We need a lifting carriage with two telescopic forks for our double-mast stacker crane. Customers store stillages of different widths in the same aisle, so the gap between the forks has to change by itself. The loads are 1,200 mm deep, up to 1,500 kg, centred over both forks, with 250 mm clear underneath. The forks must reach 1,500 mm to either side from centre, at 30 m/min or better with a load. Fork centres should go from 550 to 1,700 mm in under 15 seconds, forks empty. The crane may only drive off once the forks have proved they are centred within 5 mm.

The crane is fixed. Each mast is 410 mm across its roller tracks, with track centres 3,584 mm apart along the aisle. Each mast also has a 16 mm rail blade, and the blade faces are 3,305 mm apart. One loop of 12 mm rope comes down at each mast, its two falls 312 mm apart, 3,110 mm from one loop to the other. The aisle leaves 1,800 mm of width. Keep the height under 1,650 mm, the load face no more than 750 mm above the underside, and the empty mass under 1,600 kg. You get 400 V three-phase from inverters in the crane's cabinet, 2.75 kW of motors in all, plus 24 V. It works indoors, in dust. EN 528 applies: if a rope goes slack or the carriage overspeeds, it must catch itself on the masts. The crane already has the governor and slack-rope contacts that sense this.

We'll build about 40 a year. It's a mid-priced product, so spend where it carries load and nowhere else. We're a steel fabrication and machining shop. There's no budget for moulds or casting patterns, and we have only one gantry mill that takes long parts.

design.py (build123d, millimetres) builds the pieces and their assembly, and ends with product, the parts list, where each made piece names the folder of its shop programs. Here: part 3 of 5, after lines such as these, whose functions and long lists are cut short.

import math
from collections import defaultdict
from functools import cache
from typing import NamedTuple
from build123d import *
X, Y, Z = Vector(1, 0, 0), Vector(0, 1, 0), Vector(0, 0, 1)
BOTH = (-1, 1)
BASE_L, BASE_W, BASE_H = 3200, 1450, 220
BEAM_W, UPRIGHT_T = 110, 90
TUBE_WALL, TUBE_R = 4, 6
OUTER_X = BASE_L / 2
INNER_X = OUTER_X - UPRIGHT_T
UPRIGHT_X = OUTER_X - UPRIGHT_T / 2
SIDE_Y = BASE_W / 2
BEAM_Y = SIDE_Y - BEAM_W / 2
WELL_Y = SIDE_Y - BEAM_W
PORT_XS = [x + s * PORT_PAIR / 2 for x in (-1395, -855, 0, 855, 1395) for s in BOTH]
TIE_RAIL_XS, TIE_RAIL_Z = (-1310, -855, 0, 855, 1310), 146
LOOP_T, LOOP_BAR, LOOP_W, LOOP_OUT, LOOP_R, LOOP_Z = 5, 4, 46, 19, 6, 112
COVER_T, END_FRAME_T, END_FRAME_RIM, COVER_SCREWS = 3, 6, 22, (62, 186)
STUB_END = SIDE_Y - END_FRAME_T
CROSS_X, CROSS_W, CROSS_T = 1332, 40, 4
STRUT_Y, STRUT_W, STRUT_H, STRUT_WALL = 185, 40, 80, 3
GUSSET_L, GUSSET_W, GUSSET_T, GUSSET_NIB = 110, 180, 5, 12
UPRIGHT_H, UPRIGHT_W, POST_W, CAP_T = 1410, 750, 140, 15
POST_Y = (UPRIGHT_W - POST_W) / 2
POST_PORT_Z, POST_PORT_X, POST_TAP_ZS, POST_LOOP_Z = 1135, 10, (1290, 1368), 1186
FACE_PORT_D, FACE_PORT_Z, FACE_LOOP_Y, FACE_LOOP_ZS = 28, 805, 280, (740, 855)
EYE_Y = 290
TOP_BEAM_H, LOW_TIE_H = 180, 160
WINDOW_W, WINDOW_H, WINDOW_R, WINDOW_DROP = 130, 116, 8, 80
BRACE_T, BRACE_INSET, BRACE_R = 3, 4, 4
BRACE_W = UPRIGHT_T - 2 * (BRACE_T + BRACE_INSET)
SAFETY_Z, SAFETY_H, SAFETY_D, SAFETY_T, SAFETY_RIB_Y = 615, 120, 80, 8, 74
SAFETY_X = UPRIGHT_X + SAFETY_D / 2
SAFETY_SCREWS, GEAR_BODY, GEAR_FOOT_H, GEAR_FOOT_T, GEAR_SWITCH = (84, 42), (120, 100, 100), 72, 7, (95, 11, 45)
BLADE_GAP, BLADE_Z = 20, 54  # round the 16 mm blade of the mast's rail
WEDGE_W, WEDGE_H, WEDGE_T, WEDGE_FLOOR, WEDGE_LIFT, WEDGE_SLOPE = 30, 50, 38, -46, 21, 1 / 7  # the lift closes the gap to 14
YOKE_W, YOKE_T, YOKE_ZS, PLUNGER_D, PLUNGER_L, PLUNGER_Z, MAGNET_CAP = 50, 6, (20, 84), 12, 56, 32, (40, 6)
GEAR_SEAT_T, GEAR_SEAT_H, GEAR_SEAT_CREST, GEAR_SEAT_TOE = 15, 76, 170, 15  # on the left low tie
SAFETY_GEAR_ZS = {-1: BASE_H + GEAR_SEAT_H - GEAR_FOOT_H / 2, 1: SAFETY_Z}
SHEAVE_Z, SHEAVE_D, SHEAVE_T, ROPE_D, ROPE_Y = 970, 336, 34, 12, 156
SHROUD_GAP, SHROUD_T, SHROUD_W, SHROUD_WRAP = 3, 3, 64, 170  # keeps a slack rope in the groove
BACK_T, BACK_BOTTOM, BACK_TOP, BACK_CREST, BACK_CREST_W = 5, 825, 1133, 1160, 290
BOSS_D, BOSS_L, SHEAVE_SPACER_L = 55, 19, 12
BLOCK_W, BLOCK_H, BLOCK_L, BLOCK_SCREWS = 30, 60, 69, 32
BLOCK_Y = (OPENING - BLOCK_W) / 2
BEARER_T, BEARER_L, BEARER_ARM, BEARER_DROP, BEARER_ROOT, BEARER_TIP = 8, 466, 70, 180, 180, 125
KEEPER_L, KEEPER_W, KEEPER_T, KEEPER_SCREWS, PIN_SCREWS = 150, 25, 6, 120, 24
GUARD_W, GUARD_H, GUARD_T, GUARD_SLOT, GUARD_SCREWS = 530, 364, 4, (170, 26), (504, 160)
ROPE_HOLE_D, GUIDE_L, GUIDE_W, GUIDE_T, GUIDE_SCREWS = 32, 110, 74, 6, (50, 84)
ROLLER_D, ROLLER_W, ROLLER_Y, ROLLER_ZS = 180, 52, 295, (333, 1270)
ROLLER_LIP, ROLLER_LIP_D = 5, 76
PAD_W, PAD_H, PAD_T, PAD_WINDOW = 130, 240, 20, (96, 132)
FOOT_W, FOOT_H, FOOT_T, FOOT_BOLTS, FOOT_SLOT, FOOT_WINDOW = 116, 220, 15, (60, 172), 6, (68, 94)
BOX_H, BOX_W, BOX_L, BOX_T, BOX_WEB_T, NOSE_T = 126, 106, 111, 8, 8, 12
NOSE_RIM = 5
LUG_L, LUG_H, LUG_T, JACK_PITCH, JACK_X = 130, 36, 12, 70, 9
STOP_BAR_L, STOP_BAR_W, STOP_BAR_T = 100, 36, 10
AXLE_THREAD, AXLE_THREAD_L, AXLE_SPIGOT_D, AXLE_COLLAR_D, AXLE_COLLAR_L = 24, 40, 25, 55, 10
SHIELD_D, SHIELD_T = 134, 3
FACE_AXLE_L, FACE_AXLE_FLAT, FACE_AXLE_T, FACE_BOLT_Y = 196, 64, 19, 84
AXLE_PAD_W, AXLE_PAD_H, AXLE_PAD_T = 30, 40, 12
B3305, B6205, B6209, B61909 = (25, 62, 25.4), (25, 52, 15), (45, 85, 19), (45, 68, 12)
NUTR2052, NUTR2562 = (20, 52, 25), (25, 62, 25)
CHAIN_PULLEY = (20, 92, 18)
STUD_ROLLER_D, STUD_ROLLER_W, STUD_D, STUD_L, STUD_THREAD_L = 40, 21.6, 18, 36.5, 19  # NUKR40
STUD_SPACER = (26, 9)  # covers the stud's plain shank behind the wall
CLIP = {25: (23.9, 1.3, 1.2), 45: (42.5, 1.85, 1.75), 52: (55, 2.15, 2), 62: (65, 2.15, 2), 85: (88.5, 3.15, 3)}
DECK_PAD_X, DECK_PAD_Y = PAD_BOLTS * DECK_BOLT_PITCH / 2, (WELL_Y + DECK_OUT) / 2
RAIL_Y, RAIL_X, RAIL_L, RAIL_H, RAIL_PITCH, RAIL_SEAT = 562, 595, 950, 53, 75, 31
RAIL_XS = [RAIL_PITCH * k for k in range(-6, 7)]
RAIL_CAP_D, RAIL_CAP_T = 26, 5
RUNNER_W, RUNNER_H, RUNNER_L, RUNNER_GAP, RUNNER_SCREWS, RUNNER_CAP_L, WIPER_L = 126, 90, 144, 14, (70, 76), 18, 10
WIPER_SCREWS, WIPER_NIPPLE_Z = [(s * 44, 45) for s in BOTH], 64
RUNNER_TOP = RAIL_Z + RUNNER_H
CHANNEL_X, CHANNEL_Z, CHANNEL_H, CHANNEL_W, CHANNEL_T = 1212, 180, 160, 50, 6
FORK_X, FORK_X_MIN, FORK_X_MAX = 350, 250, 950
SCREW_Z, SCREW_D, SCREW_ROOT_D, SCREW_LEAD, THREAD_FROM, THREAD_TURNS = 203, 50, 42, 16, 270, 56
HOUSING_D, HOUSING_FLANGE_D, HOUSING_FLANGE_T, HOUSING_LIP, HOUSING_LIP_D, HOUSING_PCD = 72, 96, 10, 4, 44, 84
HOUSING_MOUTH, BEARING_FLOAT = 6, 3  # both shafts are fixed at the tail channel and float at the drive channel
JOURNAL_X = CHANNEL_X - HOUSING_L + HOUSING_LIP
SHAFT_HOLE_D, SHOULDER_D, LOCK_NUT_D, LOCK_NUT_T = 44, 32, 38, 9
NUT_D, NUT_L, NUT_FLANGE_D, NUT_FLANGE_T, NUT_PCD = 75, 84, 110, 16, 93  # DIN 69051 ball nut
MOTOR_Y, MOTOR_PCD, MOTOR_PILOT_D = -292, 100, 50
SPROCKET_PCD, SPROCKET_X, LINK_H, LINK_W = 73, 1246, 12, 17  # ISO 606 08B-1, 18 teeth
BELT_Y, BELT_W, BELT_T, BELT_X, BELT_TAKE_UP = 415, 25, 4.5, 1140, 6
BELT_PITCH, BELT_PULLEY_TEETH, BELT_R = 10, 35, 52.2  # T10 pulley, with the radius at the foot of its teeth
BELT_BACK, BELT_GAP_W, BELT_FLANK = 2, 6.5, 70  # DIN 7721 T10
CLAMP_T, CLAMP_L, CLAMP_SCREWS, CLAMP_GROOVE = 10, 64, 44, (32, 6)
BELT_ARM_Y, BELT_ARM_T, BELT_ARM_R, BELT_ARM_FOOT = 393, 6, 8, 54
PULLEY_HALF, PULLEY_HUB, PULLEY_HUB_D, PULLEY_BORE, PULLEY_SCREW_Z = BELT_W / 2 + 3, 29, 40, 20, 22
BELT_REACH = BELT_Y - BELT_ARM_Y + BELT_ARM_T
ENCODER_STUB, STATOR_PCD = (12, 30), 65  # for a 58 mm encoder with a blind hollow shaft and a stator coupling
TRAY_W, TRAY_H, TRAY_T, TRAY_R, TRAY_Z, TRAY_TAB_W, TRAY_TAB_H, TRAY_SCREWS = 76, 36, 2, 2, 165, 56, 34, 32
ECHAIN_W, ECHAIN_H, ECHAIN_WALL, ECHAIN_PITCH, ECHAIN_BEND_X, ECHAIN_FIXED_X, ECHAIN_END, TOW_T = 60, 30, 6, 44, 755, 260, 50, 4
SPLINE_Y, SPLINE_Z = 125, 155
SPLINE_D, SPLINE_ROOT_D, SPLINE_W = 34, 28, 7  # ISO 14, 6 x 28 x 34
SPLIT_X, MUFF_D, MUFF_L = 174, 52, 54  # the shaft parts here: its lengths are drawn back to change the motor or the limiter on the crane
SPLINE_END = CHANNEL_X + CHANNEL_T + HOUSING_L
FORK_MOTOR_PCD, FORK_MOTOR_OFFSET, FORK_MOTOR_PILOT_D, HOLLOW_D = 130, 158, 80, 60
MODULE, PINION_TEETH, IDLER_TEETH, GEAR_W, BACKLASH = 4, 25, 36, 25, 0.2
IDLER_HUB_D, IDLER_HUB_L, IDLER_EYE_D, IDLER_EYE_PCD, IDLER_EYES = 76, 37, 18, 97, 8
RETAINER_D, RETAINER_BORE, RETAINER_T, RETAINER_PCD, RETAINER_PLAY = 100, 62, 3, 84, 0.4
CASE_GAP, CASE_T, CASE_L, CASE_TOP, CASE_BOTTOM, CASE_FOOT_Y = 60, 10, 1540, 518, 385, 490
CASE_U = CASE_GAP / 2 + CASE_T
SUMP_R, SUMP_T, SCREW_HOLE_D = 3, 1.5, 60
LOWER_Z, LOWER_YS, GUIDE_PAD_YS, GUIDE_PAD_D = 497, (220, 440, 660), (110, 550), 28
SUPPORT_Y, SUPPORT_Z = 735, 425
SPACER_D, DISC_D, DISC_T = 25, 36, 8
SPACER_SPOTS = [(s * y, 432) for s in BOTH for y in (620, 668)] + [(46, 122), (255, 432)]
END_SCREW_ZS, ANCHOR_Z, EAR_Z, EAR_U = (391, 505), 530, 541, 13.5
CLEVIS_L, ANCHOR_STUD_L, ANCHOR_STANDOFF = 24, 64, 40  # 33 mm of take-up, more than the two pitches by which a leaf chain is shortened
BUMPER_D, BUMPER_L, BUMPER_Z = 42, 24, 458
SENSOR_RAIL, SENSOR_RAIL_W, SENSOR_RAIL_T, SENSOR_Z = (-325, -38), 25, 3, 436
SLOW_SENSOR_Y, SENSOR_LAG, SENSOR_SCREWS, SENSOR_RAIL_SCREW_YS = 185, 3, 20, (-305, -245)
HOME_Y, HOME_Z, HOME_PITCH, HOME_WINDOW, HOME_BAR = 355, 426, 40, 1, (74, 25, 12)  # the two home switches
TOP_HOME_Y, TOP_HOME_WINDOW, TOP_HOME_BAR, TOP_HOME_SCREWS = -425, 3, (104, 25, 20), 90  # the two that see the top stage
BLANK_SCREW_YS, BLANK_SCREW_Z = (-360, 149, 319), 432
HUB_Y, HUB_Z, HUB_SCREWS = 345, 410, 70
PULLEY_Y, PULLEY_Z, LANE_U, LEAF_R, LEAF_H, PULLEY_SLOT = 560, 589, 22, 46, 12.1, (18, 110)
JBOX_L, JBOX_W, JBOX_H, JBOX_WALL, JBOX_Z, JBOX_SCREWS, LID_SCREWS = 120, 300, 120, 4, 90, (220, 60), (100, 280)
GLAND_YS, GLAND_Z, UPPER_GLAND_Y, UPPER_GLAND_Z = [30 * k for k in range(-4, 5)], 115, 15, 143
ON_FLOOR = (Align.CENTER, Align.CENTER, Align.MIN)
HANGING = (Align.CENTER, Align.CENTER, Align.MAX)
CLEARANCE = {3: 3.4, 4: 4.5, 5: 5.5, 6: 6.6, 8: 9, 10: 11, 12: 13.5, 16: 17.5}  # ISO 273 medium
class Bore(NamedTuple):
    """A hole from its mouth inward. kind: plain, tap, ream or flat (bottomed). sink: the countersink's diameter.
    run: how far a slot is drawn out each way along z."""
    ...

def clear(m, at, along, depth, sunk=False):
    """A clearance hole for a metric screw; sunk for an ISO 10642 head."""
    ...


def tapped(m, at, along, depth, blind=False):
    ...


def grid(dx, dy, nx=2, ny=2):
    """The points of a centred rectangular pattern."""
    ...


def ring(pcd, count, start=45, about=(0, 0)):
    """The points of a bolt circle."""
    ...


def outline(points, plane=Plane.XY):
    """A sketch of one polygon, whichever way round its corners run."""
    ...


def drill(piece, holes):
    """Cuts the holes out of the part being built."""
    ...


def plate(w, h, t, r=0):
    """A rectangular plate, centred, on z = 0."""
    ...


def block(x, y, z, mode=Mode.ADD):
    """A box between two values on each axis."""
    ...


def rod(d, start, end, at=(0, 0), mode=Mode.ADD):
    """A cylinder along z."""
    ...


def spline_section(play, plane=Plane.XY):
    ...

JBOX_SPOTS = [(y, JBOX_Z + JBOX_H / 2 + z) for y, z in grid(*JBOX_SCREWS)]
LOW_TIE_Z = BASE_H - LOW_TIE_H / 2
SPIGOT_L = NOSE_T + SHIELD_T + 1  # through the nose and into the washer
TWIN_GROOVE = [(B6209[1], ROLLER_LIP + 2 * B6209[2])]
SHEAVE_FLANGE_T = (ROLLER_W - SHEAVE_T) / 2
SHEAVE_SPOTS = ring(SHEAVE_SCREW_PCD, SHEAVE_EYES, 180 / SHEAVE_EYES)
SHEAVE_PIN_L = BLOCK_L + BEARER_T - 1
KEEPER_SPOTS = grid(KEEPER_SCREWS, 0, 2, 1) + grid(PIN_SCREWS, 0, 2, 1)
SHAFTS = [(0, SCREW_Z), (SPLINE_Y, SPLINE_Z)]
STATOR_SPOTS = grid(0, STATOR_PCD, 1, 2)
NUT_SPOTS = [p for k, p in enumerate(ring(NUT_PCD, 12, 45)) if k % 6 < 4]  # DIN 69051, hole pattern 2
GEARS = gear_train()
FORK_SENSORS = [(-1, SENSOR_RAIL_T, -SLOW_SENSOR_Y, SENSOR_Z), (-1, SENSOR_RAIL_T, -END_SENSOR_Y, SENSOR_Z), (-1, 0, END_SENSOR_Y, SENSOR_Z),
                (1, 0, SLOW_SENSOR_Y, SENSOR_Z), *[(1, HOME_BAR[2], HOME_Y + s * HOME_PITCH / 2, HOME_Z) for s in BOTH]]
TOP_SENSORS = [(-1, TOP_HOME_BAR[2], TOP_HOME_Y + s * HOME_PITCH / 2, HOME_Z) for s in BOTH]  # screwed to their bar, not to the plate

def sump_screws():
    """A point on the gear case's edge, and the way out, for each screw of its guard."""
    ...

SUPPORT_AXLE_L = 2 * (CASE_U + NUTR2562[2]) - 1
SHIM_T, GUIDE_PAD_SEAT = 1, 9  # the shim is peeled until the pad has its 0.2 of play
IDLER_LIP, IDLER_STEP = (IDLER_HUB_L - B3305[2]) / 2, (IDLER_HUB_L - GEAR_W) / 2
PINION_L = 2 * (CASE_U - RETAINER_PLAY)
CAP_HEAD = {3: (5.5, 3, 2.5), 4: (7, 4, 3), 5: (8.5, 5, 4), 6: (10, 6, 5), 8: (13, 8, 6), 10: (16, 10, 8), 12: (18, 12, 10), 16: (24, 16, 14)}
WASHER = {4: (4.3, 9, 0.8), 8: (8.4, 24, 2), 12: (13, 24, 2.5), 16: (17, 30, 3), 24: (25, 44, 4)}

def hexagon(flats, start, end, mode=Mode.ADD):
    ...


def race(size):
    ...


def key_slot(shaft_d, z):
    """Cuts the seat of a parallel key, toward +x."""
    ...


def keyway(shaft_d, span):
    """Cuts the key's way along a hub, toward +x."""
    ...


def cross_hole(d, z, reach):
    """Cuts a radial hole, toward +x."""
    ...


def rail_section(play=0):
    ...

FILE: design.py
def make_profile_rail():
    with BuildPart() as rail:
        extrude(rail_section(), amount=RAIL_L / 2, both=True)
        with Locations(*[(x, 0, RAIL_H) for x in RAIL_XS]):
            CounterBoreHole(9, RAIL_CAP_D / 2, RAIL_H - RAIL_SEAT)
    return rail.part


def make_rail_cap():
    with BuildPart() as cap:
        rod(RAIL_CAP_D, -RAIL_CAP_T, 0)
    return cap.part


def runner_slice(length, inset, hole=CLEARANCE[4]):
    """A length of the rail block's section, centred in x."""
    half, top, bevel = RUNNER_W / 2 - inset, RUNNER_H - 2 * inset, 2 + inset
    side = [(half, RUNNER_GAP), (half, top - bevel), (half - bevel, top)]
    extrude(outline(side + [(-y, z) for y, z in side[::-1]], Plane.YZ), amount=length / 2, both=True)
    extrude(rail_section(0.05), amount=length, both=True, mode=Mode.SUBTRACT)
    with Locations(*[(end * length / 2, *p) for end in BOTH for p in WIPER_SCREWS]):
        Cylinder(hole / 2, 20, rotation=(0, 90, 0), mode=Mode.SUBTRACT)


def make_rail_block():
    with BuildPart() as runner:
        runner_slice(RUNNER_L, 0, 4)
        for spot in grid(*RUNNER_SCREWS):
            rod(16, RUNNER_H - 21, RUNNER_H, spot, Mode.SUBTRACT)
    return runner.part


def make_block_end_cap():
    with BuildPart() as cap:
        runner_slice(RUNNER_CAP_L, 1)
    return cap.part


def make_block_wiper():
    with BuildPart() as wiper:
        runner_slice(WIPER_L, 8)
        with Locations((0, 0, WIPER_NIPPLE_Z)):
            Cylinder(3, WIPER_L, rotation=(0, 90, 0), mode=Mode.SUBTRACT)
    return wiper.part


SHAFT_END = SPROCKET_X + 9
KEY_X = SPROCKET_X - 8
LOCK_NUT_X = JOURNAL_X + B6205[2]
SCREW_TAIL = LOCK_NUT_X + LOCK_NUT_T + 3


def make_ball_screw():  # the ball tracks are drawn as rings
    top, root, journal, shoulder = SCREW_D / 2, SCREW_ROOT_D / 2, B6205[0] / 2, SHOULDER_D / 2
    half = [(r, THREAD_FROM + SCREW_LEAD * (k + share)) for k in range(THREAD_TURNS) for r, share in ((root, 0), (top, 0.3), (top, 0.7))]
    end = THREAD_FROM + SCREW_LEAD * THREAD_TURNS
    tail, drive = ([*half, (root, end), (shoulder, end), (shoulder, seat), (journal, seat), (journal, tip), (0, tip)]
                   for seat, tip in ((JOURNAL_X, SCREW_TAIL), (JOURNAL_X + BEARING_FLOAT, SHAFT_END)))
    with BuildPart() as screw:
        revolve(outline([(r, -z) for r, z in tail[::-1]] + drive, Plane.XZ), Axis.Z)
        key_slot(B6205[0], KEY_X)
    return screw.part


def make_ball_nut():
    with BuildPart() as nut:
        rod(NUT_D, -NUT_L, 0)
        rod(NUT_FLANGE_D, 0, NUT_FLANGE_T)
        Hole(SCREW_D / 2 + 0.1)
        with Locations(*NUT_SPOTS):
            Hole(CLEARANCE[10] / 2)
    return nut.part


def spline_clip(end):
    """How far out, at that end, the circlip holds the bearing's inner ring."""
    return SPLINE_END - HOUSING_LIP - BEARING_FLOAT * (end < 0)


def make_spline_shaft(end):
    """The length that runs from the muff to that end; the one at the tail carries the encoder."""
    start, clip = SPLIT_X + end / 2, spline_clip(end)
    shoulder, (groove, width, _) = clip - B6205[2], CLIP[B6205[0]]
    with BuildPart() as shaft:
        extrude(spline_section(-0.08, Plane.XY.offset(start)), amount=end * shoulder - start)
        rod(B6205[0], end * shoulder, end * SPLINE_END)
        for d, z, length in ((SHOULDER_D, shoulder - 10, 10), (groove, clip, width)):
            with BuildSketch(Plane.XY.offset(end * z)):
                Circle(SPLINE_D)
                Circle(d / 2, mode=Mode.SUBTRACT)
            extrude(amount=end * length, mode=Mode.SUBTRACT)
        if end > 0:
            rod(ENCODER_STUB[0] - 0.02, SPLINE_END, SPLINE_END + ENCODER_STUB[1])
    return shaft.part


def make_spline_muff():
    with BuildPart() as muff:
        Cylinder(MUFF_D / 2, MUFF_L)
        extrude(spline_section(-0.05), amount=MUFF_L, both=True, mode=Mode.SUBTRACT)
        for side in BOTH:
            cross_hole(6, side * MUFF_L / 4, MUFF_D)
    return muff.part


def finned(d, start, end, at=(0, 0)):
    """A motor's ribbed stator frame."""
    with BuildSketch(Plane.XY.offset(start)) as frame, Locations(at):
        Circle(d / 2 - 9)
        with PolarLocations(d / 2 - 7, 24):
            Rectangle(14, 4)
    extrude(frame.sketch, amount=end - start)


def casing(w, h, r, start, end, at=(0, 0)):
    with BuildSketch(Plane.XY.offset(start)) as section, Locations(at):
        RectangleRounded(w, h, r)
    extrude(section.sketch, amount=end - start)


TERMINAL_BOX = (228, 156)  # on the spacing motor: behind its flange, above its axis


def make_spacing_gearmotor():
    """Flange face on z = 0, the output toward +z, y up."""
    back, top = TERMINAL_BOX
    with BuildPart() as motor:
        rod(MOTOR_PILOT_D - 0.2, 0, 4)
        rod(120, -14, 0)
        casing(124, 150, 24, -14, -112, (0, 8))
        casing(84, 20, 6, -26, -98, (0, 82))
        rod(144, -126, -112)
        rod(128, -150, -126)
        finned(144, -150, -305)
        revolve(outline([(0, -305), (74, -305), (74, -400), (58, -420), (0, -420)], Plane.XZ), Axis.Z)
        with BuildSketch(Plane.ZX.offset(55)), Locations((-back, 0)):
            RectangleRounded(92, 106, 12)
        extrude(amount=top - 55 - 26)
        with BuildSketch(Plane.ZX.offset(top - 26)), Locations((-back, 0)):
            RectangleRounded(100, 114, 14)
        extrude(amount=26)
        fillet(motor.edges().group_by(Axis.Y)[-1], 8)
        rod(18, -back - 62, -back, (0, 108))
        with Locations(Plane((0, 108, -back), z_dir=-X)):
            Cylinder(11, 70, align=ON_FLOOR)
            Cylinder(18, 59, align=HANGING)  # the blanking plug of the spare entry
        rod(B6205[0] + 0.1, -40, 4, mode=Mode.SUBTRACT)
        for spot in ring(MOTOR_PCD, 4):
            rod(6, -14, 0, spot, Mode.SUBTRACT)
    return motor.part


def make_spacing_motor_shaft():
    with BuildPart() as shaft:
        rod(B6205[0], -39.9, SHAFT_END - CHANNEL_X)
        key_slot(B6205[0], KEY_X - CHANNEL_X)
    return shaft.part


SPROCKET_HUB, SPROCKET_SCREW_Z, CHAIN_ROLLER_D = (-24, 8), -14, 8.5


def make_sprocket():
    with BuildPart() as sprocket:
        with BuildSketch():
            Circle(SPROCKET_PCD / 2 + 2)
            with PolarLocations(SPROCKET_PCD / 2 + 2, 18, 90):
                SlotCenterToCenter(4, CHAIN_ROLLER_D + 0.2, mode=Mode.SUBTRACT)
        extrude(amount=3.5, both=True)
        rod(50, *SPROCKET_HUB)
        Hole(B6205[0] / 2)
        keyway(B6205[0], SPROCKET_HUB)
        cross_hole(6, SPROCKET_SCREW_Z, 26)
    return sprocket.part


def make_slip_sprocket():  # hub, friction linings and plate wheel are drawn as one
    with BuildPart() as sprocket:
        add(make_sprocket())
        with BuildSketch():
            Circle(29)
            Circle(20, mode=Mode.SUBTRACT)
        extrude(amount=SPROCKET_HUB[1], both=True)
    return sprocket.part


def make_roller_chain():
    span, r = -MOTOR_Y, SPROCKET_PCD / 2
    pins = ring(SPROCKET_PCD, 18, 90)[:10] + ring(SPROCKET_PCD, 18, -90, (span, 0))[:10] + [(span * k / 23, s * r) for k in range(1, 23) for s in BOTH]
    with BuildPart() as chain:
        with BuildSketch(Plane.XY.offset(4), Plane.XY.offset(-7)), Locations((span / 2, 0)):
            SlotCenterToCenter(span, SPROCKET_PCD + LINK_H)
            SlotCenterToCenter(span, SPROCKET_PCD - LINK_H, mode=Mode.SUBTRACT)
        extrude(amount=3)
        with Locations(*pins):
            Cylinder(CHAIN_ROLLER_D / 2, LINK_W)
    return chain.part


FORK_GEAR_L, FORK_MOTOR_L, HOLLOW_END = 140, 520, -80
LIMITER, OLDHAM, LIMITER_KEY_Z, LIMITER_SCREW_Z, HOLLOW_BORE = (-162, -22), (-134, -98), -51, -150, SPLINE_D + 4


def make_fork_gearmotor():
    axis = (FORK_MOTOR_OFFSET, 0)
    with BuildPart() as motor:
        with BuildSketch(), Locations((FORK_MOTOR_OFFSET / 2, 0)):
            SlotCenterToCenter(FORK_MOTOR_OFFSET, 160)
        extrude(amount=FORK_GEAR_L)
        fillet(motor.edges().group_by(Axis.Z)[-1], 8)
        rod(FORK_MOTOR_PILOT_D, -4, 0)
        rod(130, FORK_GEAR_L, 160, axis)
        finned(164, 160, 360, axis)
        rod(168, 360, 480, axis)
        rod(60, 480, FORK_MOTOR_L, axis)
        casing(104, 80, 10, 200, 310, (FORK_MOTOR_OFFSET, 100))
        Hole(HOLLOW_D / 2 + 0.05)
        for spot in ring(FORK_MOTOR_PCD, 4):
            rod(10, 0, 22, spot, Mode.SUBTRACT)
    return motor.part


def make_fork_motor_shaft():
    with BuildPart() as shaft:
        rod(HOLLOW_D, HOLLOW_END, FORK_GEAR_L)
        Hole(HOLLOW_BORE / 2)
        key_slot(HOLLOW_D, LIMITER_KEY_Z)
    return shaft.part


def make_torque_limiter():  # its Oldham coupling lets the shaft lie 1.5 mm off the motor's axis; the parts are drawn as one
    start, end = LIMITER
    with BuildPart() as limiter:
        rod(56, start, end)
        rod(90, -98, end)
        rod(150, -98, -76)
        rod(100, *OLDHAM)
        rod(HOLLOW_BORE, OLDHAM[0] + 10, end, mode=Mode.SUBTRACT)
        rod(HOLLOW_D, HOLLOW_END, end, mode=Mode.SUBTRACT)
        keyway(HOLLOW_D, (HOLLOW_END, end))
        extrude(spline_section(-0.05), amount=start, mode=Mode.SUBTRACT)
        cross_hole(6, LIMITER_KEY_Z, 46)
        cross_hole(6, LIMITER_SCREW_Z, 40)
    return limiter.part


def make_timing_belt():  # an open length whose ends meet in the clamp, drawn endless and with teeth on its straight runs only
    root, mouth = BELT_R + BELT_T - BELT_BACK, BELT_GAP_W / 2
    floor = mouth - (root - BELT_R) / math.tan(math.radians(BELT_FLANK))
    run = [(x + dx, y) for x in range(BELT_PITCH - BELT_X, BELT_X, BELT_PITCH) for dx, y in ((-mouth, BELT_R), (-floor, root), (floor, root), (mouth, BELT_R))]
    with BuildPart() as belt:
        with BuildSketch():
            SlotCenterToCenter(2 * BELT_X, 2 * (BELT_R + BELT_T))
            SlotCenterToCenter(2 * BELT_X, 2 * BELT_R, mode=Mode.SUBTRACT)
            Polygon(*run[::-1], *[(x, -y) for x, y in run], align=None, mode=Mode.SUBTRACT)
        extrude(amount=BELT_W / 2, both=True)
    return belt.part


def make_belt_pulley(bore, hub=False):
    with BuildPart() as pulley:
        rod(2 * BELT_R, -PULLEY_HALF, PULLEY_HALF)
        for side in BOTH:
            rod(2 * (BELT_R + BELT_T) + 2, side * (BELT_W / 2 + 1), side * PULLEY_HALF)
        if hub:
            rod(PULLEY_HUB_D, 0, PULLEY_HUB)
            cross_hole(6, PULLEY_SCREW_Z, PULLEY_HUB_D)
        Hole(bore / 2)
    return pulley.part


def make_idler_stud():
    with BuildPart() as stud:
        rod(12, -16, BELT_ARM_T)
        rod(30, BELT_ARM_T, BELT_REACH + PULLEY_HALF + 1)
    return stud.part


ENCODER_D, ENCODER_ZS, ENCODER_PLUG, STATOR_T, ENCODER_COLLAR_D, ENCODER_SCREW_Z = 58, (12, 72), (43, 58), 1, 24, 6.5


def make_encoder():
    """It rides on the shaft's end; the two springy feet of its stator coupling, on z = 0, only keep it from turning."""
    with BuildPart() as encoder:
        rod(ENCODER_D, *ENCODER_ZS)
        with Locations(Plane((0, 0, ENCODER_PLUG[1]), z_dir=X)):
            Cylinder(7, ENCODER_PLUG[0], align=ON_FLOOR)
        for side in BOTH:
            block((-7, 7), (side * 25, side * (25 + STATOR_T)), (0, ENCODER_ZS[0]))
            block((-7, 7), (side * 25, side * 37), (0, STATOR_T))
        rod(16.1, 0, ENCODER_STUB[1] + 4.1, mode=Mode.SUBTRACT)
        with Locations(*STATOR_SPOTS):
            Hole(CLEARANCE[3] / 2)
    return encoder.part


def make_encoder_shaft():
    bore, depth = ENCODER_STUB
    with BuildPart() as shaft:
        rod(ENCODER_COLLAR_D, 2, ENCODER_ZS[0] - 1)
        rod(16, 2, depth + 4)
        rod(bore, 0, depth + 2, mode=Mode.SUBTRACT)
        cross_hole(4, ENCODER_SCREW_Z, ENCODER_COLLAR_D)
    return shaft.part


ECHAIN_LOW = TRAY_Z + TRAY_T + ECHAIN_H / 2
ECHAIN_HIGH = RUNNER_TOP - TOW_T - CAP_HEAD[6][1] - 1 - ECHAIN_H / 2
ECHAIN_R = (ECHAIN_HIGH - ECHAIN_LOW) / 2


def make_energy_chain():
    """The chain of the fork at +x: a lower run from its fixed end, the bend, and an upper run to the fork."""
    middle, inner = ECHAIN_LOW + ECHAIN_R, ECHAIN_W / 2 - ECHAIN_WALL
    ends = ((ECHAIN_FIXED_X, ECHAIN_LOW), (FORK_X + ECHAIN_PITCH, ECHAIN_HIGH))
    with BuildPart() as chain:
        with BuildSketch(Plane.XZ.offset(inner), Plane.XZ.offset(-ECHAIN_W / 2)):
            with Locations((ECHAIN_BEND_X, middle)):
                Circle(ECHAIN_R + ECHAIN_H / 2)
                Circle(ECHAIN_R - ECHAIN_H / 2, mode=Mode.SUBTRACT)
                Rectangle(4 * ECHAIN_R, 4 * ECHAIN_R, align=(Align.MAX, Align.CENTER), mode=Mode.SUBTRACT)
            for x, z in ends:
                with Locations((ECHAIN_BEND_X, z)):
                    Rectangle(ECHAIN_BEND_X - x + ECHAIN_END / 2, ECHAIN_H, align=(Align.MAX, Align.CENTER))
        extrude(amount=ECHAIN_WALL)
        with BuildSketch(Plane.XZ):
            for x, z in ends:
                with Locations(*[(at, z) for at in range(ECHAIN_BEND_X - ECHAIN_PITCH // 2, x + ECHAIN_END // 2, -ECHAIN_PITCH)]), GridLocations(0, ECHAIN_H - 4, 1, 2):
                    Rectangle(ECHAIN_PITCH / 2, 4)
            with Locations((ECHAIN_BEND_X, middle)), PolarLocations(ECHAIN_R, 5, -72, 180), GridLocations(ECHAIN_H - 6, 0, 2, 1):
                Rectangle(4, ECHAIN_PITCH / 2)
        extrude(amount=inner, both=True)
        for side in BOTH:
            span = (TRAY_Z + TRAY_T, TRAY_Z + TRAY_T + ECHAIN_H)
            block((ECHAIN_FIXED_X - ECHAIN_END / 2, ECHAIN_FIXED_X + ECHAIN_END / 2), (side * (CLAMP_SCREWS - ECHAIN_W / 2), side * ECHAIN_W / 2), span)
            rod(6, *span, (ECHAIN_FIXED_X, side * CLAMP_SCREWS / 2), Mode.SUBTRACT)
    return chain.part


def make_energy_chain_end():
    """The moving end bracket; it hangs under z = 0."""
    inner, bottom = ECHAIN_W / 2 + 0.1, ECHAIN_HIGH - ECHAIN_H / 2 - RUNNER_TOP
    with BuildPart() as bracket:
        block((-ECHAIN_END / 2, ECHAIN_END), (-inner - TOW_T, inner + TOW_T), (bottom, 0))
        block((-ECHAIN_END, ECHAIN_END), (-inner, inner), (bottom, -TOW_T), Mode.SUBTRACT)
        with GridLocations(0, CLAMP_SCREWS, 1, 2):
            Hole(CLEARANCE[6] / 2)
    return bracket.part


def make_stud_roller():  # stud and outer ring are drawn as one
    with BuildPart() as roller:
        rod(STUD_ROLLER_D, 0.8, STUD_ROLLER_W - 0.8)
        rod(STUD_D + 5, 0, STUD_ROLLER_W)
        rod(STUD_D, -STUD_L, 0)
        hexagon(8, STUD_ROLLER_W - 5, STUD_ROLLER_W, Mode.SUBTRACT)
    return roller.part


def make_chain_pulley():  # for ISO 4347 LH0822, whose plates are 12.1 high and whose pins are 11.1 long
    _, outside, width = CHAIN_PULLEY
    with BuildPart() as pulley:
        rod(2 * LEAF_R - LEAF_H, 1, width - 1)
        rod(outside, 1, 2.5)
        rod(outside, width - 2.5, width - 1)
        Hole(race(CHAIN_PULLEY) / 2 + 0.05)
    return pulley.part


def make_chain_anchor(length):
    with BuildPart() as anchor:
        plate(12, 12, CLEVIS_L, 2)
        rod(8, -length, 0)
    return anchor.part


SENSOR_HALF, PROXIMITY_T, PHOTO_EYE_T, HUB_T, HUB_PORT_PITCH, HUB_PORT_END, HUB_TRUNK_END, HUB_END_PITCH = 17, 27, 14, 18, 20, 23, 50, 16
LIMIT_NOSE, LIMIT_TAIL = 15, -20


def make_block_sensor(thickness):
    """It looks toward +y; its lead leaves toward -y."""
    with BuildPart() as sensor:
        plate(SENSOR_SCREWS + 10, 2 * SENSOR_HALF, thickness, 3)
        with GridLocations(SENSOR_SCREWS, 0, 2, 1):
            Hole(CLEARANCE[4] / 2)
    return sensor.part


def make_proximity_switch():
    """Its coil stands 2 under the skirt's outer edge, or under the flag."""
    with BuildPart() as switch:
        add(make_block_sensor(PROXIMITY_T))
        with Locations(Plane((0, SENSOR_HALF, 4.5), z_dir=Y)):
            Cylinder(4, 1, align=ON_FLOOR)
    return switch.part


def make_limit_switch():
    with BuildPart() as switch:
        rod(8, LIMIT_TAIL, LIMIT_NOSE)
        chamfer(switch.edges().filter_by(GeomType.CIRCLE), 0.5)
    return switch.part

def make_sensor_hub():
    with BuildPart() as hub:
        plate(HUB_SCREWS + 14, 30, HUB_T, 5)
        with Locations(*[(k * HUB_PORT_PITCH, 0, HUB_T / 2) for k in (-1, 0, 1)]):
            Cylinder(5, 2 * HUB_PORT_END, rotation=(90, 0, 0))
        with Locations(Plane((0, 0, HUB_T / 2), z_dir=X)):
            Cylinder(6, HUB_TRUNK_END, align=ON_FLOOR)
        with Locations(*[Plane((0, s * HUB_END_PITCH / 2, HUB_T / 2), z_dir=-X) for s in BOTH]):
            Cylinder(5, HUB_TRUNK_END, align=ON_FLOOR)
        with GridLocations(HUB_SCREWS, 0, 2, 1):
            Hole(CLEARANCE[4] / 2)
    return hub.part


WEDGE_BACK = BLADE_GAP / 2 + WEDGE_W


def yoke_shape(play, lift, mode):
    """The trip yoke's foot and plunger, or the room that they sweep."""
    block((-YOKE_W / 2 - play, YOKE_W / 2 + play), (WEDGE_FLOOR - YOKE_T, WEDGE_FLOOR + lift), (YOKE_ZS[0] - play, YOKE_ZS[1] + play), mode)
    with Locations(Plane((0, WEDGE_FLOOR, PLUNGER_Z), z_dir=Y)):
        Cylinder(PLUNGER_D / 2 + play, PLUNGER_L + lift, align=ON_FLOOR, mode=mode)


def make_safety_gear():
    """Its foot is on z = 0 and y is up. The trip spring and the magnet that holds it off lie round the plunger, under the cap."""
    (width, height, depth), top, rise = GEAR_BODY, GEAR_FOOT_H / 2, WEDGE_H + WEDGE_LIFT
    back = [(WEDGE_BACK + 0.1, WEDGE_FLOOR), (WEDGE_BACK + 0.1 - rise * WEDGE_SLOPE, WEDGE_FLOOR + rise)]
    reach, level, out = GEAR_SWITCH
    with BuildPart() as gear:
        plate(width, GEAR_FOOT_H, GEAR_FOOT_T, 6)
        casing(width, height, 6, GEAR_FOOT_T, depth, (0, top - height / 2))
        block((width / 2, reach), (level - 18, level + 18), (out - 15, out + 15))
        with Locations(Plane((0, top, PLUNGER_Z), z_dir=Y)):
            Cylinder(MAGNET_CAP[0] / 2, MAGNET_CAP[1], align=ON_FLOOR)
        block((-BLADE_GAP / 2, BLADE_GAP / 2), (-height, height), (BLADE_Z, depth), Mode.SUBTRACT)
        extrude(outline(back + [(-x, y) for x, y in back[::-1]], Plane.XY.offset(BLADE_Z)), amount=WEDGE_T, mode=Mode.SUBTRACT)
        yoke_shape(0.1, WEDGE_LIFT, Mode.SUBTRACT)
        for spot in grid(*SAFETY_SCREWS):
            rod(12, 0, 26, spot, Mode.SUBTRACT)
    return gear.part


def make_trip_yoke():
    with BuildPart() as yoke:
        yoke_shape(0, 0, Mode.ADD)
        block((-BLADE_GAP / 2, BLADE_GAP / 2), (WEDGE_FLOOR - YOKE_T, WEDGE_FLOOR), (BLADE_Z, YOKE_ZS[1]), Mode.SUBTRACT)
    return yoke.part


def make_safety_wedge():
    with BuildPart() as wedge:
        with BuildSketch():
            Polygon((BLADE_GAP / 2, 0), (WEDGE_BACK, 0), (WEDGE_BACK - WEDGE_H * WEDGE_SLOPE, WEDGE_H), (BLADE_GAP / 2, WEDGE_H), align=None)
        extrude(amount=WEDGE_T / 2 - 0.1, both=True)
    return wedge.part


JBOX_FLOOR, SOCKET_SCREWS, TERMINAL_X, TERMINAL_W, IO_X, MODULE_SCREWS = 10, (32, 130), -22, 24, 26, 268
SOCKET_X, SOCKET_OPENING, TERMINAL_H = 18, (36, 112), 54  # the panel cut-out of a size 24B housing
SOCKET_SPOTS = [(SOCKET_X + x, y) for x, y in grid(*SOCKET_SCREWS)]
GLAND_SPOTS = [(y, GLAND_Z - JBOX_Z) for y in GLAND_YS] + [(s * UPPER_GLAND_Y, UPPER_GLAND_Z - JBOX_Z) for s in BOTH]


def make_junction_box():
    with BuildPart() as box:
        plate(JBOX_L, JBOX_W, JBOX_H, 8)
        with BuildSketch(Plane.XY.offset(JBOX_FLOOR)):
            Rectangle(JBOX_L - 2 * JBOX_WALL, JBOX_W - 2 * JBOX_WALL)
            with GridLocations(*LID_SCREWS, 2, 2):
                Rectangle(14, 14, mode=Mode.SUBTRACT)
        extrude(amount=JBOX_H, mode=Mode.SUBTRACT)
        with Locations((SOCKET_X, 0)):
            Box(*SOCKET_OPENING, JBOX_FLOOR, align=ON_FLOOR, mode=Mode.SUBTRACT)
        drill("junction_box", [Bore("tap", 16, Vector(-JBOX_L / 2, *p), X, JBOX_WALL) for p in GLAND_SPOTS]
              + [clear(4, (JBOX_L / 2, y, z - JBOX_Z), -X, JBOX_WALL) for y, z in JBOX_SPOTS]
              + [tapped(6, (*p, JBOX_H), -Z, 16) for p in grid(*LID_SCREWS)] + [tapped(4, (0, -JBOX_W / 2, GLAND_Z - JBOX_Z), Y, JBOX_WALL)]
              + [tapped(4, (x, s * MODULE_SCREWS / 2, JBOX_FLOOR), -Z, JBOX_FLOOR - 2) for x in (TERMINAL_X, IO_X) for s in BOTH]
              + [tapped(4, (*p, 0), Z, JBOX_FLOOR - 2) for p in SOCKET_SPOTS])
    return box.part


def make_junction_lid():
    with BuildPart() as lid:
        plate(JBOX_L, JBOX_W, JBOX_WALL, 8)
        with GridLocations(*LID_SCREWS, 2, 2):
            Hole(CLEARANCE[6] / 2)
    return lid.part


def make_box_module(width, height):
    with BuildPart() as module:
        plate(TERMINAL_W, MODULE_SCREWS + 10, 4)
        plate(width, MODULE_SCREWS - 12, height)
        with Locations((0, 0, height)), GridLocations(0, 10, 1, 24):
            Box(width / 2, 5, 6, mode=Mode.SUBTRACT)
        with GridLocations(0, MODULE_SCREWS, 1, 2):
            Hole(CLEARANCE[4] / 2)
    return module.part


def make_mast_socket():
    with BuildPart() as socket:
        plate(44, 142, 4, 4)
        plate(42, 118, 30, 5)
        block((-17, 17), (-54, 54), (-14, 0))  # the back of its insert
        block((-17, 17), (-55, 55), (12, 30), Mode.SUBTRACT)
        with GridLocations(*SOCKET_SCREWS, 2, 2):
            Hole(CLEARANCE[4] / 2)
    return socket.part


def make_cable_gland():
    with BuildPart() as gland:
        rod(16, -8, 7)
        hexagon(19, 0, 3.5)
        rod(21, 5.5, 25)
        chamfer(gland.edges().sort_by(Axis.Z)[-1], 3)
        Hole(5)
    return gland.part


# ======================================================================== Putting it together

PLACES, BODIES = defaultdict(list), defaultdict(list, frame=[])
JOINS, JOINTS, COUPLES, FOLLOWERS, END_STOPS, CABLES, NAMED = [], [], [], [], [], [], {}
SIDES = {-1: "left", 1: "right"}


def at(point, z=Z, x=None):
    """A place by its origin, its z axis and, if it matters, its x axis."""
    return Plane(Vector(point), x_dir=x, z_dir=z).location


def half_turn(side):
    """Brings what is drawn on the + side to that side."""
    return Rot(0, 0, 0 if side > 0 else 180)


def across(x, y=0, z=0, way=1):
    """For a piece drawn in the carriage's y and z, with its own z along the aisle."""
    return at((x, y, z), way * X, way * Y)


def figures(vector):
    return [round(v, 4) + 0.0 for v in vector]


def join(kind, copy, *others):
    JOINS.extend([copy, other, kind] for other in others)


class Bench:
    """A group that is built aside. It places each copy, names it, and notes its step of the order."""

    def __init__(self, name, place=Location(), body="frame"):
        self.name, self.place, self.body, self.steps = name, place, body, []

    def aside(self, name, place=Location(), body=None):
        return Bench(name, self.place * place, body or self.body)

    def here(self, place, body=None):
        """The same group, worked on from another place."""
        view = self.aside(self.name, place, body)
        view.steps = self.steps
        return view

    def point(self, point):
        return (self.place * Pos(Vector(point))).position

    def way(self, way):
        return self.point(way) - self.place.position

    def new(self, piece, place, body=None):
        PLACES[piece].append(self.place * place)
        copy = f"{piece}-{len(PLACES[piece])}"
        BODIES[body or self.body].append(copy)
        return copy

    def step(self, copies, *moves):
        """moves: the straight moves that lead out of its place."""
        step = {"put": copies}
        if len(moves) == 1:
            step |= {"from": figures(self.way(moves[0]).normalized()), "travel": round(moves[0].length)}
        elif moves:
            step["path"] = [figures(self.way(move)) for move in moves]
        self.steps.append(step)
        return copies

    def fit(self, piece, place, *moves, body=None):
        return self.step([self.new(piece, place, body)], *moves)[0]

    def fit_all(self, piece, places, *moves, body=None):
        return self.step([self.new(piece, place, body) for place in places], *moves)

    def screws(self, piece, points, out, travel=45, body=None):
        """Fasteners whose heads look the same way."""
        return self.fit_all(piece, [at(point, out) for point in points], out * travel, body=body)

    def each(self, piece, points, out, travel=45, body=None):
        """Fasteners in a tight place, one at a time."""
        for point in points:
            self.screws(piece, [point], out, travel, body)

    def weld(self, piece, place, move, *onto):
        copy = self.fit(piece, place, move)
        join("weld", copy, *onto)  # MAG fillet welds
        return copy

    def unit(self, fixed, moving, place, body, *moves):
        """A bought unit, whose second part belongs to another body."""
        return self.step([self.new(fixed, place), self.new(moving, place, body)], *moves)

    def take(self, group, *moves):
        self.steps.append({"group": group.name, "steps": group.steps})
        self.step(["@" + group.name], *moves)

    def joint(self, kind, body, point, axis, **more):
        JOINTS.append({"name": body, "type": kind, "on": self.body, "moves": body, "at": figures(self.point(point)), "axis": figures(self.way(axis)), **more})


def couple(follows, drive, ratio, between, **more):
    COUPLES.append({"follows": follows, "drive": drive, "ratio": ratio, "between": between, **more})


def twin_bearing_wheel(bench, piece, name, place):
    """A guide roller or a sheave's hub with its two 6209 bearings."""
    wheel = bench.aside(name, place, name)
    rim = NAMED[name] = wheel.fit(piece, Location())
    for k in range(2):
        outer, _ = wheel.unit("6209 outer ring", "6209 inner ring", Pos(0, 0, ROLLER_LIP + k * B6209[2]), bench.body, Z * 60)
        join("press", outer, rim)
    wheel.fit("Circlip 85", Pos(0, 0, TWIN_GROOVE[0][1]), Z * 20)
    bench.aside(name, place).joint("hinge", name, (0, 0, ROLLER_W / 2), Z)
    return wheel


def housed_bearings(bench, piece, name, place, body, seats, fixed=True):
    """A flanged housing with 6205 bearings; a circlip holds those that fix their shaft endwise. Gives the group and the inner rings."""
    housing = bench.aside(name, place)
    housing.fit(piece, Location())
    rings = [housing.unit("6205 outer ring", "6205 inner ring", Pos(0, 0, z), body, Z * 50)[1] for z in seats]
    if fixed:
        housing.fit("Circlip 52", Pos(0, 0, seats[-1] + B6205[2]), Z * 20)
    return housing, rings


def fit_encoder(bench, housing_place, body):
    """On a housing's lip, with its hollow shaft on the stub of that body's shaft."""
    lip = bench.here(housing_place * Rot(180, 0, 0))
    lip.unit("Encoder", "Encoder shaft", Location(), body, Z * 50)
    lip.screws("Cap screw M3x6", [(*p, STATOR_T) for p in STATOR_SPOTS], Z, 80)
    lip.screws("Set screw M4x6", [(ENCODER_COLLAR_D / 2, 0, ENCODER_SCREW_Z)], X, body=body)


def roller_seat(side, z):
    """The middle of a bracket pad's face: z toward the mast, x away from it."""
    return at((OUTER_X + PAD_T, side * ROLLER_Y, z), X, side * Y)


def loop_seat(point, out, along):
    """A tie loop that stands out from a wall."""
    return at(point, along.cross(out), along) * Pos(0, 0, -LOOP_T / 2)


FACE_ROLLER_ZS = (LOW_TIE_Z + 22, UPRIGHT_H - WINDOW_DROP)


def weld_upright(end):
    up = Bench(f"{SIDES[end]} upright", half_turn(end))
    tie = up.fit("Low tie", Pos(UPRIGHT_X, 0, LOW_TIE_Z))
    posts = {s: up.weld("Sensor post" if s > 0 else "Plain post", Pos(UPRIGHT_X, s * POST_Y, 0), s * Y * 50, tie) for s in BOTH}
    beam = up.weld("Top beam", Pos(UPRIGHT_X, 0, UPRIGHT_H - TOP_BEAM_H / 2), Z * 200, *posts.values())
    seat = up.aside(f"{SIDES[end]} sheave seat", across(OUTER_X - BACK_T, 0, SHEAVE_Z, -1))
    back = seat.fit("Sheave plate", Pos(0, 0, -BACK_T))
    seat.weld("Sheave boss", Location(), Z * 30, back)
    seat.weld("Rope shroud", Rot(0, 0, -90 - SHROUD_WRAP / 2), Z * 30, back)
    for s in BOTH:
        seat.weld("Bearer block", Pos(s * BLOCK_Y, 0, 0), Z * 30, back, posts[-s])
    up.take(seat, X * 100)
    join("weld", back, *posts.values())
    if end > 0:
        channel = up.weld("Safety channel", Pos(SAFETY_X, 0, SAFETY_Z) * half_turn(-1), X * 100, *posts.values())
        for s in BOTH:
            up.weld("Safety rib", at((SAFETY_X - SAFETY_T, s * SAFETY_RIB_Y - SAFETY_T / 2, SAFETY_Z), Y, -X), -X * 100, channel)
    else:
        stand = up.weld("Gear seat", across(SAFETY_X - GEAR_SEAT_T, 0, BASE_H), X * 100, tie, *posts.values())
        for s in BOTH:
            up.weld("Seat rib", at((SAFETY_X - GEAR_SEAT_T, s * SAFETY_RIB_Y - SAFETY_T / 2, BASE_H), Y, -X), -X * 100, stand, tie)
    for s in BOTH:
        wing = Pos(UPRIGHT_X, 0, 0) * half_turn(s)
        up.weld("Post cap", wing * Pos(0, POST_Y, UPRIGHT_H - CAP_T), Z * 30, posts[s])
        stub = NAMED["stub", end, s * end] = up.weld("End stub", wing * Pos(0, UPRIGHT_W / 2, BASE_H / 2), s * Y * 50, posts[s])
        up.weld("End frame", wing * at((0, STUB_END, BASE_H / 2), Y, X), s * Y * 30, stub)
        brace = up.weld("Brace back", wing * Rot(0, 0, 90), (s * Y + Z) * 50, posts[s], stub)
        for face in BOTH:
            up.weld("Brace side", wing * across(face * (BRACE_W + BRACE_T) / 2 - BRACE_T / 2), s * face * X * 30, brace, posts[s], stub)
        for z in ROLLER_ZS:
            pad = up.weld("Bracket pad", roller_seat(s, z) * Pos(0, 0, -PAD_T), X * 30, posts[s])
            up.weld("Jack lug", roller_seat(s, z) * across(PAD_W / 2), s * Y * 30, pad)
            up.weld("Stop bar", Pos(OUTER_X + STOP_BAR_W / 2, s * ROLLER_Y, z + PAD_H / 2) * Rot(0, 0, 90), X * 50, pad)
        for z, member in zip(FACE_ROLLER_ZS, (tie, beam)):
            up.weld("Axle pad", across(OUTER_X, s * FACE_BOLT_Y, z), X * 30, member)
        up.weld("Tie loop", loop_seat((UPRIGHT_X + POST_PORT_X, s * UPRIGHT_W / 2, POST_LOOP_Z), s * Y, Z), s * Y * 30, posts[s])
    for z in FACE_LOOP_ZS:
        up.weld("Tie loop", loop_seat((OUTER_X, FACE_LOOP_Y, z), X, Z), X * 30, posts[1])
    NAMED["tie", end], NAMED["top beam", end] = tie, beam
    return up


def weld_frame(shop):
    shop.take(weld_upright(-1))
    beams = {s: shop.weld("Side beam", half_turn(-s) * Pos(0, -BEAM_Y, BASE_H / 2), X * 50, NAMED["stub", -1, s]) for s in BOTH}
    shop.take(weld_upright(1), X * 50)
    for s in BOTH:
        near = half_turn(-s)
        join("weld", beams[s], NAMED["stub", 1, s])
        join("weld", beams[s], *shop.fit_all("Deck pad", [near * Pos(k * DECK_PAD_X, -DECK_PAD_Y, BASE_H) for k in BOTH], Z * 30))
        join("weld", beams[s], *shop.fit_all("Tie loop", [near * loop_seat((x, -SIDE_Y, LOOP_Z), -Y, X) for x in PORT_XS], s * Y * 30))
        join("weld", beams[s], *shop.fit_all("Tie rail", [near * Pos(x, -SIDE_Y, TIE_RAIL_Z) for x in TIE_RAIL_XS], s * Y * 30))
    for end in BOTH:
        angle = shop.weld("Cross angle", half_turn(end) * at((CROSS_X, 0, BASE_H), -Z, X), Z * 60, *beams.values())
        for s in BOTH:
            shop.weld("Strut", half_turn(end) * Pos(CROSS_X + CROSS_T, s * STRUT_Y, BASE_H - CROSS_T - STRUT_H / 2), -Z * 170, angle, NAMED["tie", end])
            corner = (end * INNER_X, s * WELL_Y, BASE_H - TUBE_R - GUSSET_T * (end == s))
            shop.weld("Gusset", at(corner, end * s * Z, -end * X), Vector(-end, -s, 0) * 20, beams[s], NAMED["stub", end, s])


def fit_safety_gear(up, end):
    """When its magnet lets go, the spring lifts the yoke, and the yoke runs both wedges up their slopes onto the mast's rail."""
    foot, word = up.here(across(SAFETY_X, 0, SAFETY_GEAR_ZS[end])), SIDES[end]
    gear, yoke = foot.new("Safety gear", Location()), foot.new("Trip yoke", Location(), f"{word} trip yoke")
    foot.joint("slide", f"{word} trip yoke", (0, 0, PLUNGER_Z), Y, range=[0, WEDGE_LIFT], holds_by=[gear, yoke])
    END_STOPS.extend({"joint": f"{word} trip yoke", "at": lift, "between": [yoke, gear]} for lift in (0, WEDGE_LIFT))
    wedges, run = [], round(WEDGE_LIFT * math.hypot(1, WEDGE_SLOPE), 2)
    for s in BOTH:
        body, place = f"{word} wedge {1 + (s > 0)}", at((0, WEDGE_FLOOR, BLADE_Z + WEDGE_T / 2), s * Z, s * X)
        wedges.append(foot.new("Safety wedge", place, body))
        foot.here(place).joint("slide", body, (WEDGE_BACK - WEDGE_W / 2, WEDGE_H / 2, 0), Vector(-WEDGE_SLOPE, 1).normalized(), range=[0, run])
        FOLLOWERS.append({"joint": body, "between": [wedges[-1], yoke], "toward": -1})
        END_STOPS.extend({"joint": body, "at": lift, "between": [wedges[-1], gear]} for lift in (0, run))
    foot.step([gear, yoke, *wedges], Z * 50)
    foot.each("Cap screw M12x30", [(*p, -SAFETY_T if end > 0 else -GEAR_SEAT_T) for p in grid(*SAFETY_SCREWS)], -Z, 140)


def equip_upright(shop, end):
    """The sheave, the mast rollers, the safety gear and the covers of one upright."""
    up, word = shop.here(half_turn(end)), SIDES[end]
    well, face = up.here(across(OUTER_X - BACK_T, 0, SHEAVE_Z, -1)), BLOCK_L + BEARER_T
    well.fit("Sheave pin", Pos(0, 0, face - SHEAVE_PIN_L), Z * 100)
    wheel = twin_bearing_wheel(well, "Sheave hub", f"{word} sheave", Pos(0, 0, BOSS_L - ROLLER_LIP))
    join("press", wheel.fit("Sheave", Pos(0, 0, SHEAVE_FLANGE_T), Z * 60), NAMED[wheel.body])
    for piece, lift in (("Large washer", 0), ("Cap screw M8x45", WASHER[8][2])):
        wheel.screws(piece, [(*p, SHEAVE_FLANGE_T + SHEAVE_T + lift) for p in SHEAVE_SPOTS], Z, 60)
    well.take(wheel, Z * 100)
    well.fit("Sheave spacer", Pos(0, 0, BLOCK_L - SHEAVE_SPACER_L), Z * 50)
    well.fit("Sheave bearer", Pos(0, 0, BLOCK_L), Z * 50)
    well.screws("Button screw M10x25", [(*p, face) for p in grid(2 * BLOCK_Y, BLOCK_SCREWS)], Z)
    well.fit("Keeper bar", Pos(0, 0, face), Z * 30)
    well.screws("Cap screw M8x16", [(*p, face + KEEPER_T) for p in KEEPER_SPOTS], Z)
    well.fit("Sheave guard", Pos(0, 0, UPRIGHT_T - BACK_T), Z * 30)
    well.screws("Button screw M4x10", [(*p, UPRIGHT_T - BACK_T + GUARD_T) for p in grid(*GUARD_SCREWS, 2, 3)], Z)
    for s in BOTH:
        for z, level in zip(ROLLER_ZS, ("lower", "upper")):
            name, seat = f"{word} {level} {'far' if s == end else 'near'}", roller_seat(s, z)
            box, nose_z = up.aside(name + " bracket", seat), FOOT_T + BOX_L
            foot = box.fit("Bracket foot", Location())
            walls = [box.weld("Bracket flange", at((0, k * BOX_H / 2, FOOT_T + BOX_L / 2), -k * Y, X), Z * 30, foot) for k in BOTH]
            walls.append(box.weld("Bracket web", across(-BOX_W / 2 + NOSE_RIM, 0, FOOT_T + BOX_L / 2), -X * 40, foot, *walls))
            box.weld("Bracket nose", Pos(0, 0, nose_z), Z * 30, *walls)
            collar = nose_z + NOSE_T + SHIELD_T
            box.fit("Roller shield", Pos(0, 0, nose_z + NOSE_T), Z * 30)
            box.fit("Roller axle", Pos(0, 0, collar - SPIGOT_L - AXLE_THREAD_L), Z * 60)
            box.fit("Washer M24", at((0, 0, nose_z), -Z), -Z * 140)
            box.fit("Axle nut", at((0, 0, nose_z - WASHER[AXLE_THREAD][2]), -Z), -Z * 140)
            box.take(twin_bearing_wheel(box, "Guide roller", name + " roller", Pos(0, 0, collar + AXLE_COLLAR_L - ROLLER_LIP)), Z * 60)
            box.fit("Circlip 45", Pos(0, 0, collar + AXLE_COLLAR_L + 2 * B6209[2]), Z * 20)
            up.take(box, X * 60)
            bolts = [seat * Pos(*p, FOOT_T) for p in grid(*FOOT_BOLTS)]
            up.fit_all("Washer M16", bolts, X * 20)
            up.fit_all("Hex bolt M16x35", [place * Pos(0, 0, WASHER[16][2]) for place in bolts], X * 40)
            jacks = [seat * across(0, k * JACK_PITCH / 2, JACK_X) for k in BOTH]
            up.fit_all("Thin nut M12", [place * Pos(0, 0, PAD_W / 2 + LUG_T) for place in jacks], s * Y * 30)
            up.fit_all("Hex bolt M12x35", [place * Pos(0, 0, FOOT_W / 2 + 35) for place in jacks], s * Y * 45)
        spots = [Vector(UPRIGHT_X + x, s * ROPE_Y + y, UPRIGHT_H) for x, y in grid(*GUIDE_SCREWS)]
        join("crimp", NAMED["top beam", end], *up.screws("Rivet nut", spots, Z))
        up.fit("Rope guide", Pos(UPRIGHT_X, s * ROPE_Y, UPRIGHT_H), Z * 30)
        up.screws("Large washer", [spot + Z * GUIDE_T for spot in spots], Z)
        up.screws("Hex bolt M8x25", [spot + Z * (GUIDE_T + WASHER[8][2]) for spot in spots], Z)
        up.fit("Lifting eye", at((UPRIGHT_X, s * EYE_Y, UPRIGHT_H), Z, Y if end > 0 else X), Z * 40)
        up.fit("End cover", at((UPRIGHT_X, s * SIDE_Y, BASE_H / 2), s * Y, X), s * Y * 30)
        up.screws("Hex bolt M6x12", [(UPRIGHT_X + x, s * (SIDE_Y + COVER_T), BASE_H / 2 + z) for x, z in grid(*COVER_SCREWS)], s * Y)
    for z, level in zip(FACE_ROLLER_ZS, ("lower", "upper")):
        name, half = f"{word} {level} face roller", NUTR2562[2] / 2
        axle = up.aside(name, at((OUTER_X + AXLE_PAD_T + FACE_AXLE_T / 2, 0, z), Y, X))
        axle.fit("Face axle", Pos(0, 0, -FACE_AXLE_L / 2))
        axle.unit("Support roller inner", "Support roller", Pos(0, 0, -half), name, Z * 130)
        for s in BOTH:
            axle.fit("Circlip 25", at((0, 0, s * half), s * Z), s * Z * 100)
        axle.joint("hinge", name, (0, 0, 0), Z)
        up.take(axle, X * 60)
        up.screws("Cap screw M10x30", [(OUTER_X + AXLE_PAD_T + FACE_AXLE_T, s * FACE_BOLT_Y, z) for s in BOTH], X)
    fit_safety_gear(up, end)


def stud_rollers(bench, side, face, wall, ys, z, *lift):
    """lift: the way out for spacers and nuts that lie between two walls."""
    bench.screws("Stud roller", [(side * face, y, z) for y in ys], side * X)
    for piece, seat in (("Stud spacer", wall), ("Stud nut", wall + STUD_SPACER[1])):
        bench.fit_all(piece, [at((side * (face - seat), y, z), -side * X, Y) for y in ys], -side * X * (STUD_L - seat + 1.5), *lift)


def guide_pads(bench, side, face, ys, z):
    for piece, out in (("Pad shim", 0), ("Guide pad", SHIM_T), ("Cap screw M8x20", SHIM_T + GUIDE_PAD_SEAT)):
        bench.screws(piece, [(side * (face + out), k * y, z) for k in BOTH for y in ys], side * X)


def build_fixed_stage(fork, word):
    """The gear case with its rollers. Gives its two side plates."""
    plates, sides = {}, {}
    for s in BOTH:
        side = sides[s] = fork.aside(f"{word} fork {SIDES[s]} side")
        plates[s] = side.fit("Plain side plate" if s > 0 else "Sensor side plate", across(s * (CASE_U - CASE_T / 2) - CASE_T / 2))
        stud_rollers(side, s, CASE_U, CASE_T, [k * y for k in BOTH for y in LOWER_YS], LOWER_Z)
        guide_pads(side, s, CASE_U, GUIDE_PAD_YS, LOWER_Z)
    fork.take(sides[-1])
    fork.screws("Case spacer", [(-CASE_GAP / 2, *p) for p in SPACER_SPOTS], X)
    for name, (y, z, teeth, tooth) in GEARS.items():
        body, spun = f"{word} {name}", Rot(0, 0, math.degrees(tooth))
        fork.joint("hinge", body, (0, y, z), X)
        if teeth == PINION_TEETH:
            pinion = NAMED[body] = fork.fit("Pinion", across(-PINION_L / 2, y, z) * spun, X * 90, body=body)
            continue
        idler = fork.aside(body, across(-IDLER_HUB_L / 2, y, z), body)
        gear = NAMED[body] = idler.fit("Idler gear", spun)
        join("press", idler.unit("3305 outer ring", "3305 inner ring", Pos(0, 0, IDLER_LIP), fork.body, Z * 40)[0], gear)
        idler.fit("Circlip 62", Pos(0, 0, IDLER_LIP + B3305[2]), Z * 20)
        fork.fit("Gear pin", across(-CASE_U, y, z), X * 90)
        fork.take(idler, X * 90)
        fork.fit("Gear sleeve", across(B3305[2] / 2, y, z), X * 50)
    fork.take(sides[1], X * 60)
    supports = [(k * SUPPORT_Y, SUPPORT_Z) for k in BOTH]
    fork.screws("Support axle", [(-SUPPORT_AXLE_L / 2, *p) for p in supports], X, 120)
    for s in BOTH:
        out = s * X
        outer, inner = fork.unit("61909 outer ring", "61909 inner ring", across(s * (PINION_L / 2 - B61909[2]), SPLINE_Y, SPLINE_Z, s), f"{word} pinion", out * 30)
        join("press", inner, pinion)
        join("press", outer, plates[s])
        fork.fit("Bearing retainer", across(s * CASE_U, SPLINE_Y, SPLINE_Z, s), out * 30)
        fork.screws("Button screw M5x10", [(s * (CASE_U + RETAINER_T), *p) for p in ring(RETAINER_PCD, 4, about=SHAFTS[1])], out)
        for k, p in enumerate(supports):
            name = f"{word} support roller {2 * k + 1 + (s > 0)}"
            fork.unit("Support roller inner", "Support roller", at((s * CASE_U, *p), out), name, out * 40)
            fork.joint("hinge", name, (s * (CASE_U + NUTR2562[2] / 2), *p), X)
        discs = [Vector(s * CASE_U, *p) for p in SPACER_SPOTS] + [Vector(s * (CASE_U + NUTR2562[2]), *p) for p in supports]
        fork.screws("End disc", discs, out)
        fork.screws("Sunk screw M10x35", [p + out * DISC_T for p in discs[:-2]], out)
        fork.screws("Sunk screw M10x20", [p + out * DISC_T for p in discs[-2:]], out)
    fork.fit("Gear guard", Rot(0, 0, 90), -Z * 300)
    for spot, normal in sump_screws():
        head = spot + normal * SUMP_T
        fork.screws("Button screw M5x10", [(s * (CASE_U - CASE_T / 2), head.X, head.Y) for s in BOTH], Vector(0, normal.X, normal.Y), 20)
    for s in BOTH:
        end = fork.aside(f"{word} fork end {s}", half_turn(-s) * at((0, -CASE_L / 2, 0), -Y, X))
        end.fit("Fork end plate", Location())
        end.screws("Nut M8", [(-LANE_U, ANCHOR_Z, 0)], -Z)
        end.fit("Chain anchor", at((-LANE_U, ANCHOR_Z, -ANCHOR_STANDOFF), -Z, X), -Z * 75)
        end.screws("Nut M8", [(-LANE_U, ANCHOR_Z, CASE_T)], Z)
        end.screws("Fork bumper", [(0, BUMPER_Z, CASE_T)], Z)
        fork.take(end, s * Y * 60)
        fork.screws("Cap screw M5x25", [(k * (CASE_U - CASE_T / 2), s * (CASE_L / 2 + CASE_T), z) for k in BOTH for z in END_SCREW_ZS], s * Y)
    fork.fit("Sensor rail", across(-CASE_U - SENSOR_RAIL_T, 0, SENSOR_Z), -X * 40)
    fork.screws("Button screw M5x10", [(-CASE_U - SENSOR_RAIL_T, y, SENSOR_Z) for y in SENSOR_RAIL_SCREW_YS], -X)
    fork.screws("Button screw M5x10", [(-CASE_U, y, BLANK_SCREW_Z) for y in BLANK_SCREW_YS], -X)
    fork.fit("Home bar", across(CASE_U, HOME_Y, HOME_Z), X * 40)
    fork.fit("Top home bar", across(-CASE_U, TOP_HOME_Y, HOME_Z, -1), -X * 40)
    fork.screws("Cap screw M5x25", [(-CASE_U - TOP_HOME_BAR[2], TOP_HOME_Y + s * TOP_HOME_SCREWS / 2, HOME_Z) for s in BOTH], -X)
    for s, pack, y, z in FORK_SENSORS + TOP_SENSORS:
        face = s * (CASE_U + pack + PROXIMITY_T)
        fork.fit("Proximity switch", across(face, y, z, -s), s * X * 40)
        fork.screws("Cap screw M4x45" if pack == HOME_BAR[2] else "Cap screw M4x35", [(face, y + k * SENSOR_SCREWS / 2, z) for k in BOTH], s * X, 60)
    fork.fit("Sensor hub", across(-CASE_U - HUB_T, HUB_Y, HUB_Z), -X * 40)
    fork.screws("Cap screw M4x25", [(-CASE_U - HUB_T, HUB_Y + s * HUB_SCREWS / 2, HUB_Z) for s in BOTH], -X)
    return plates
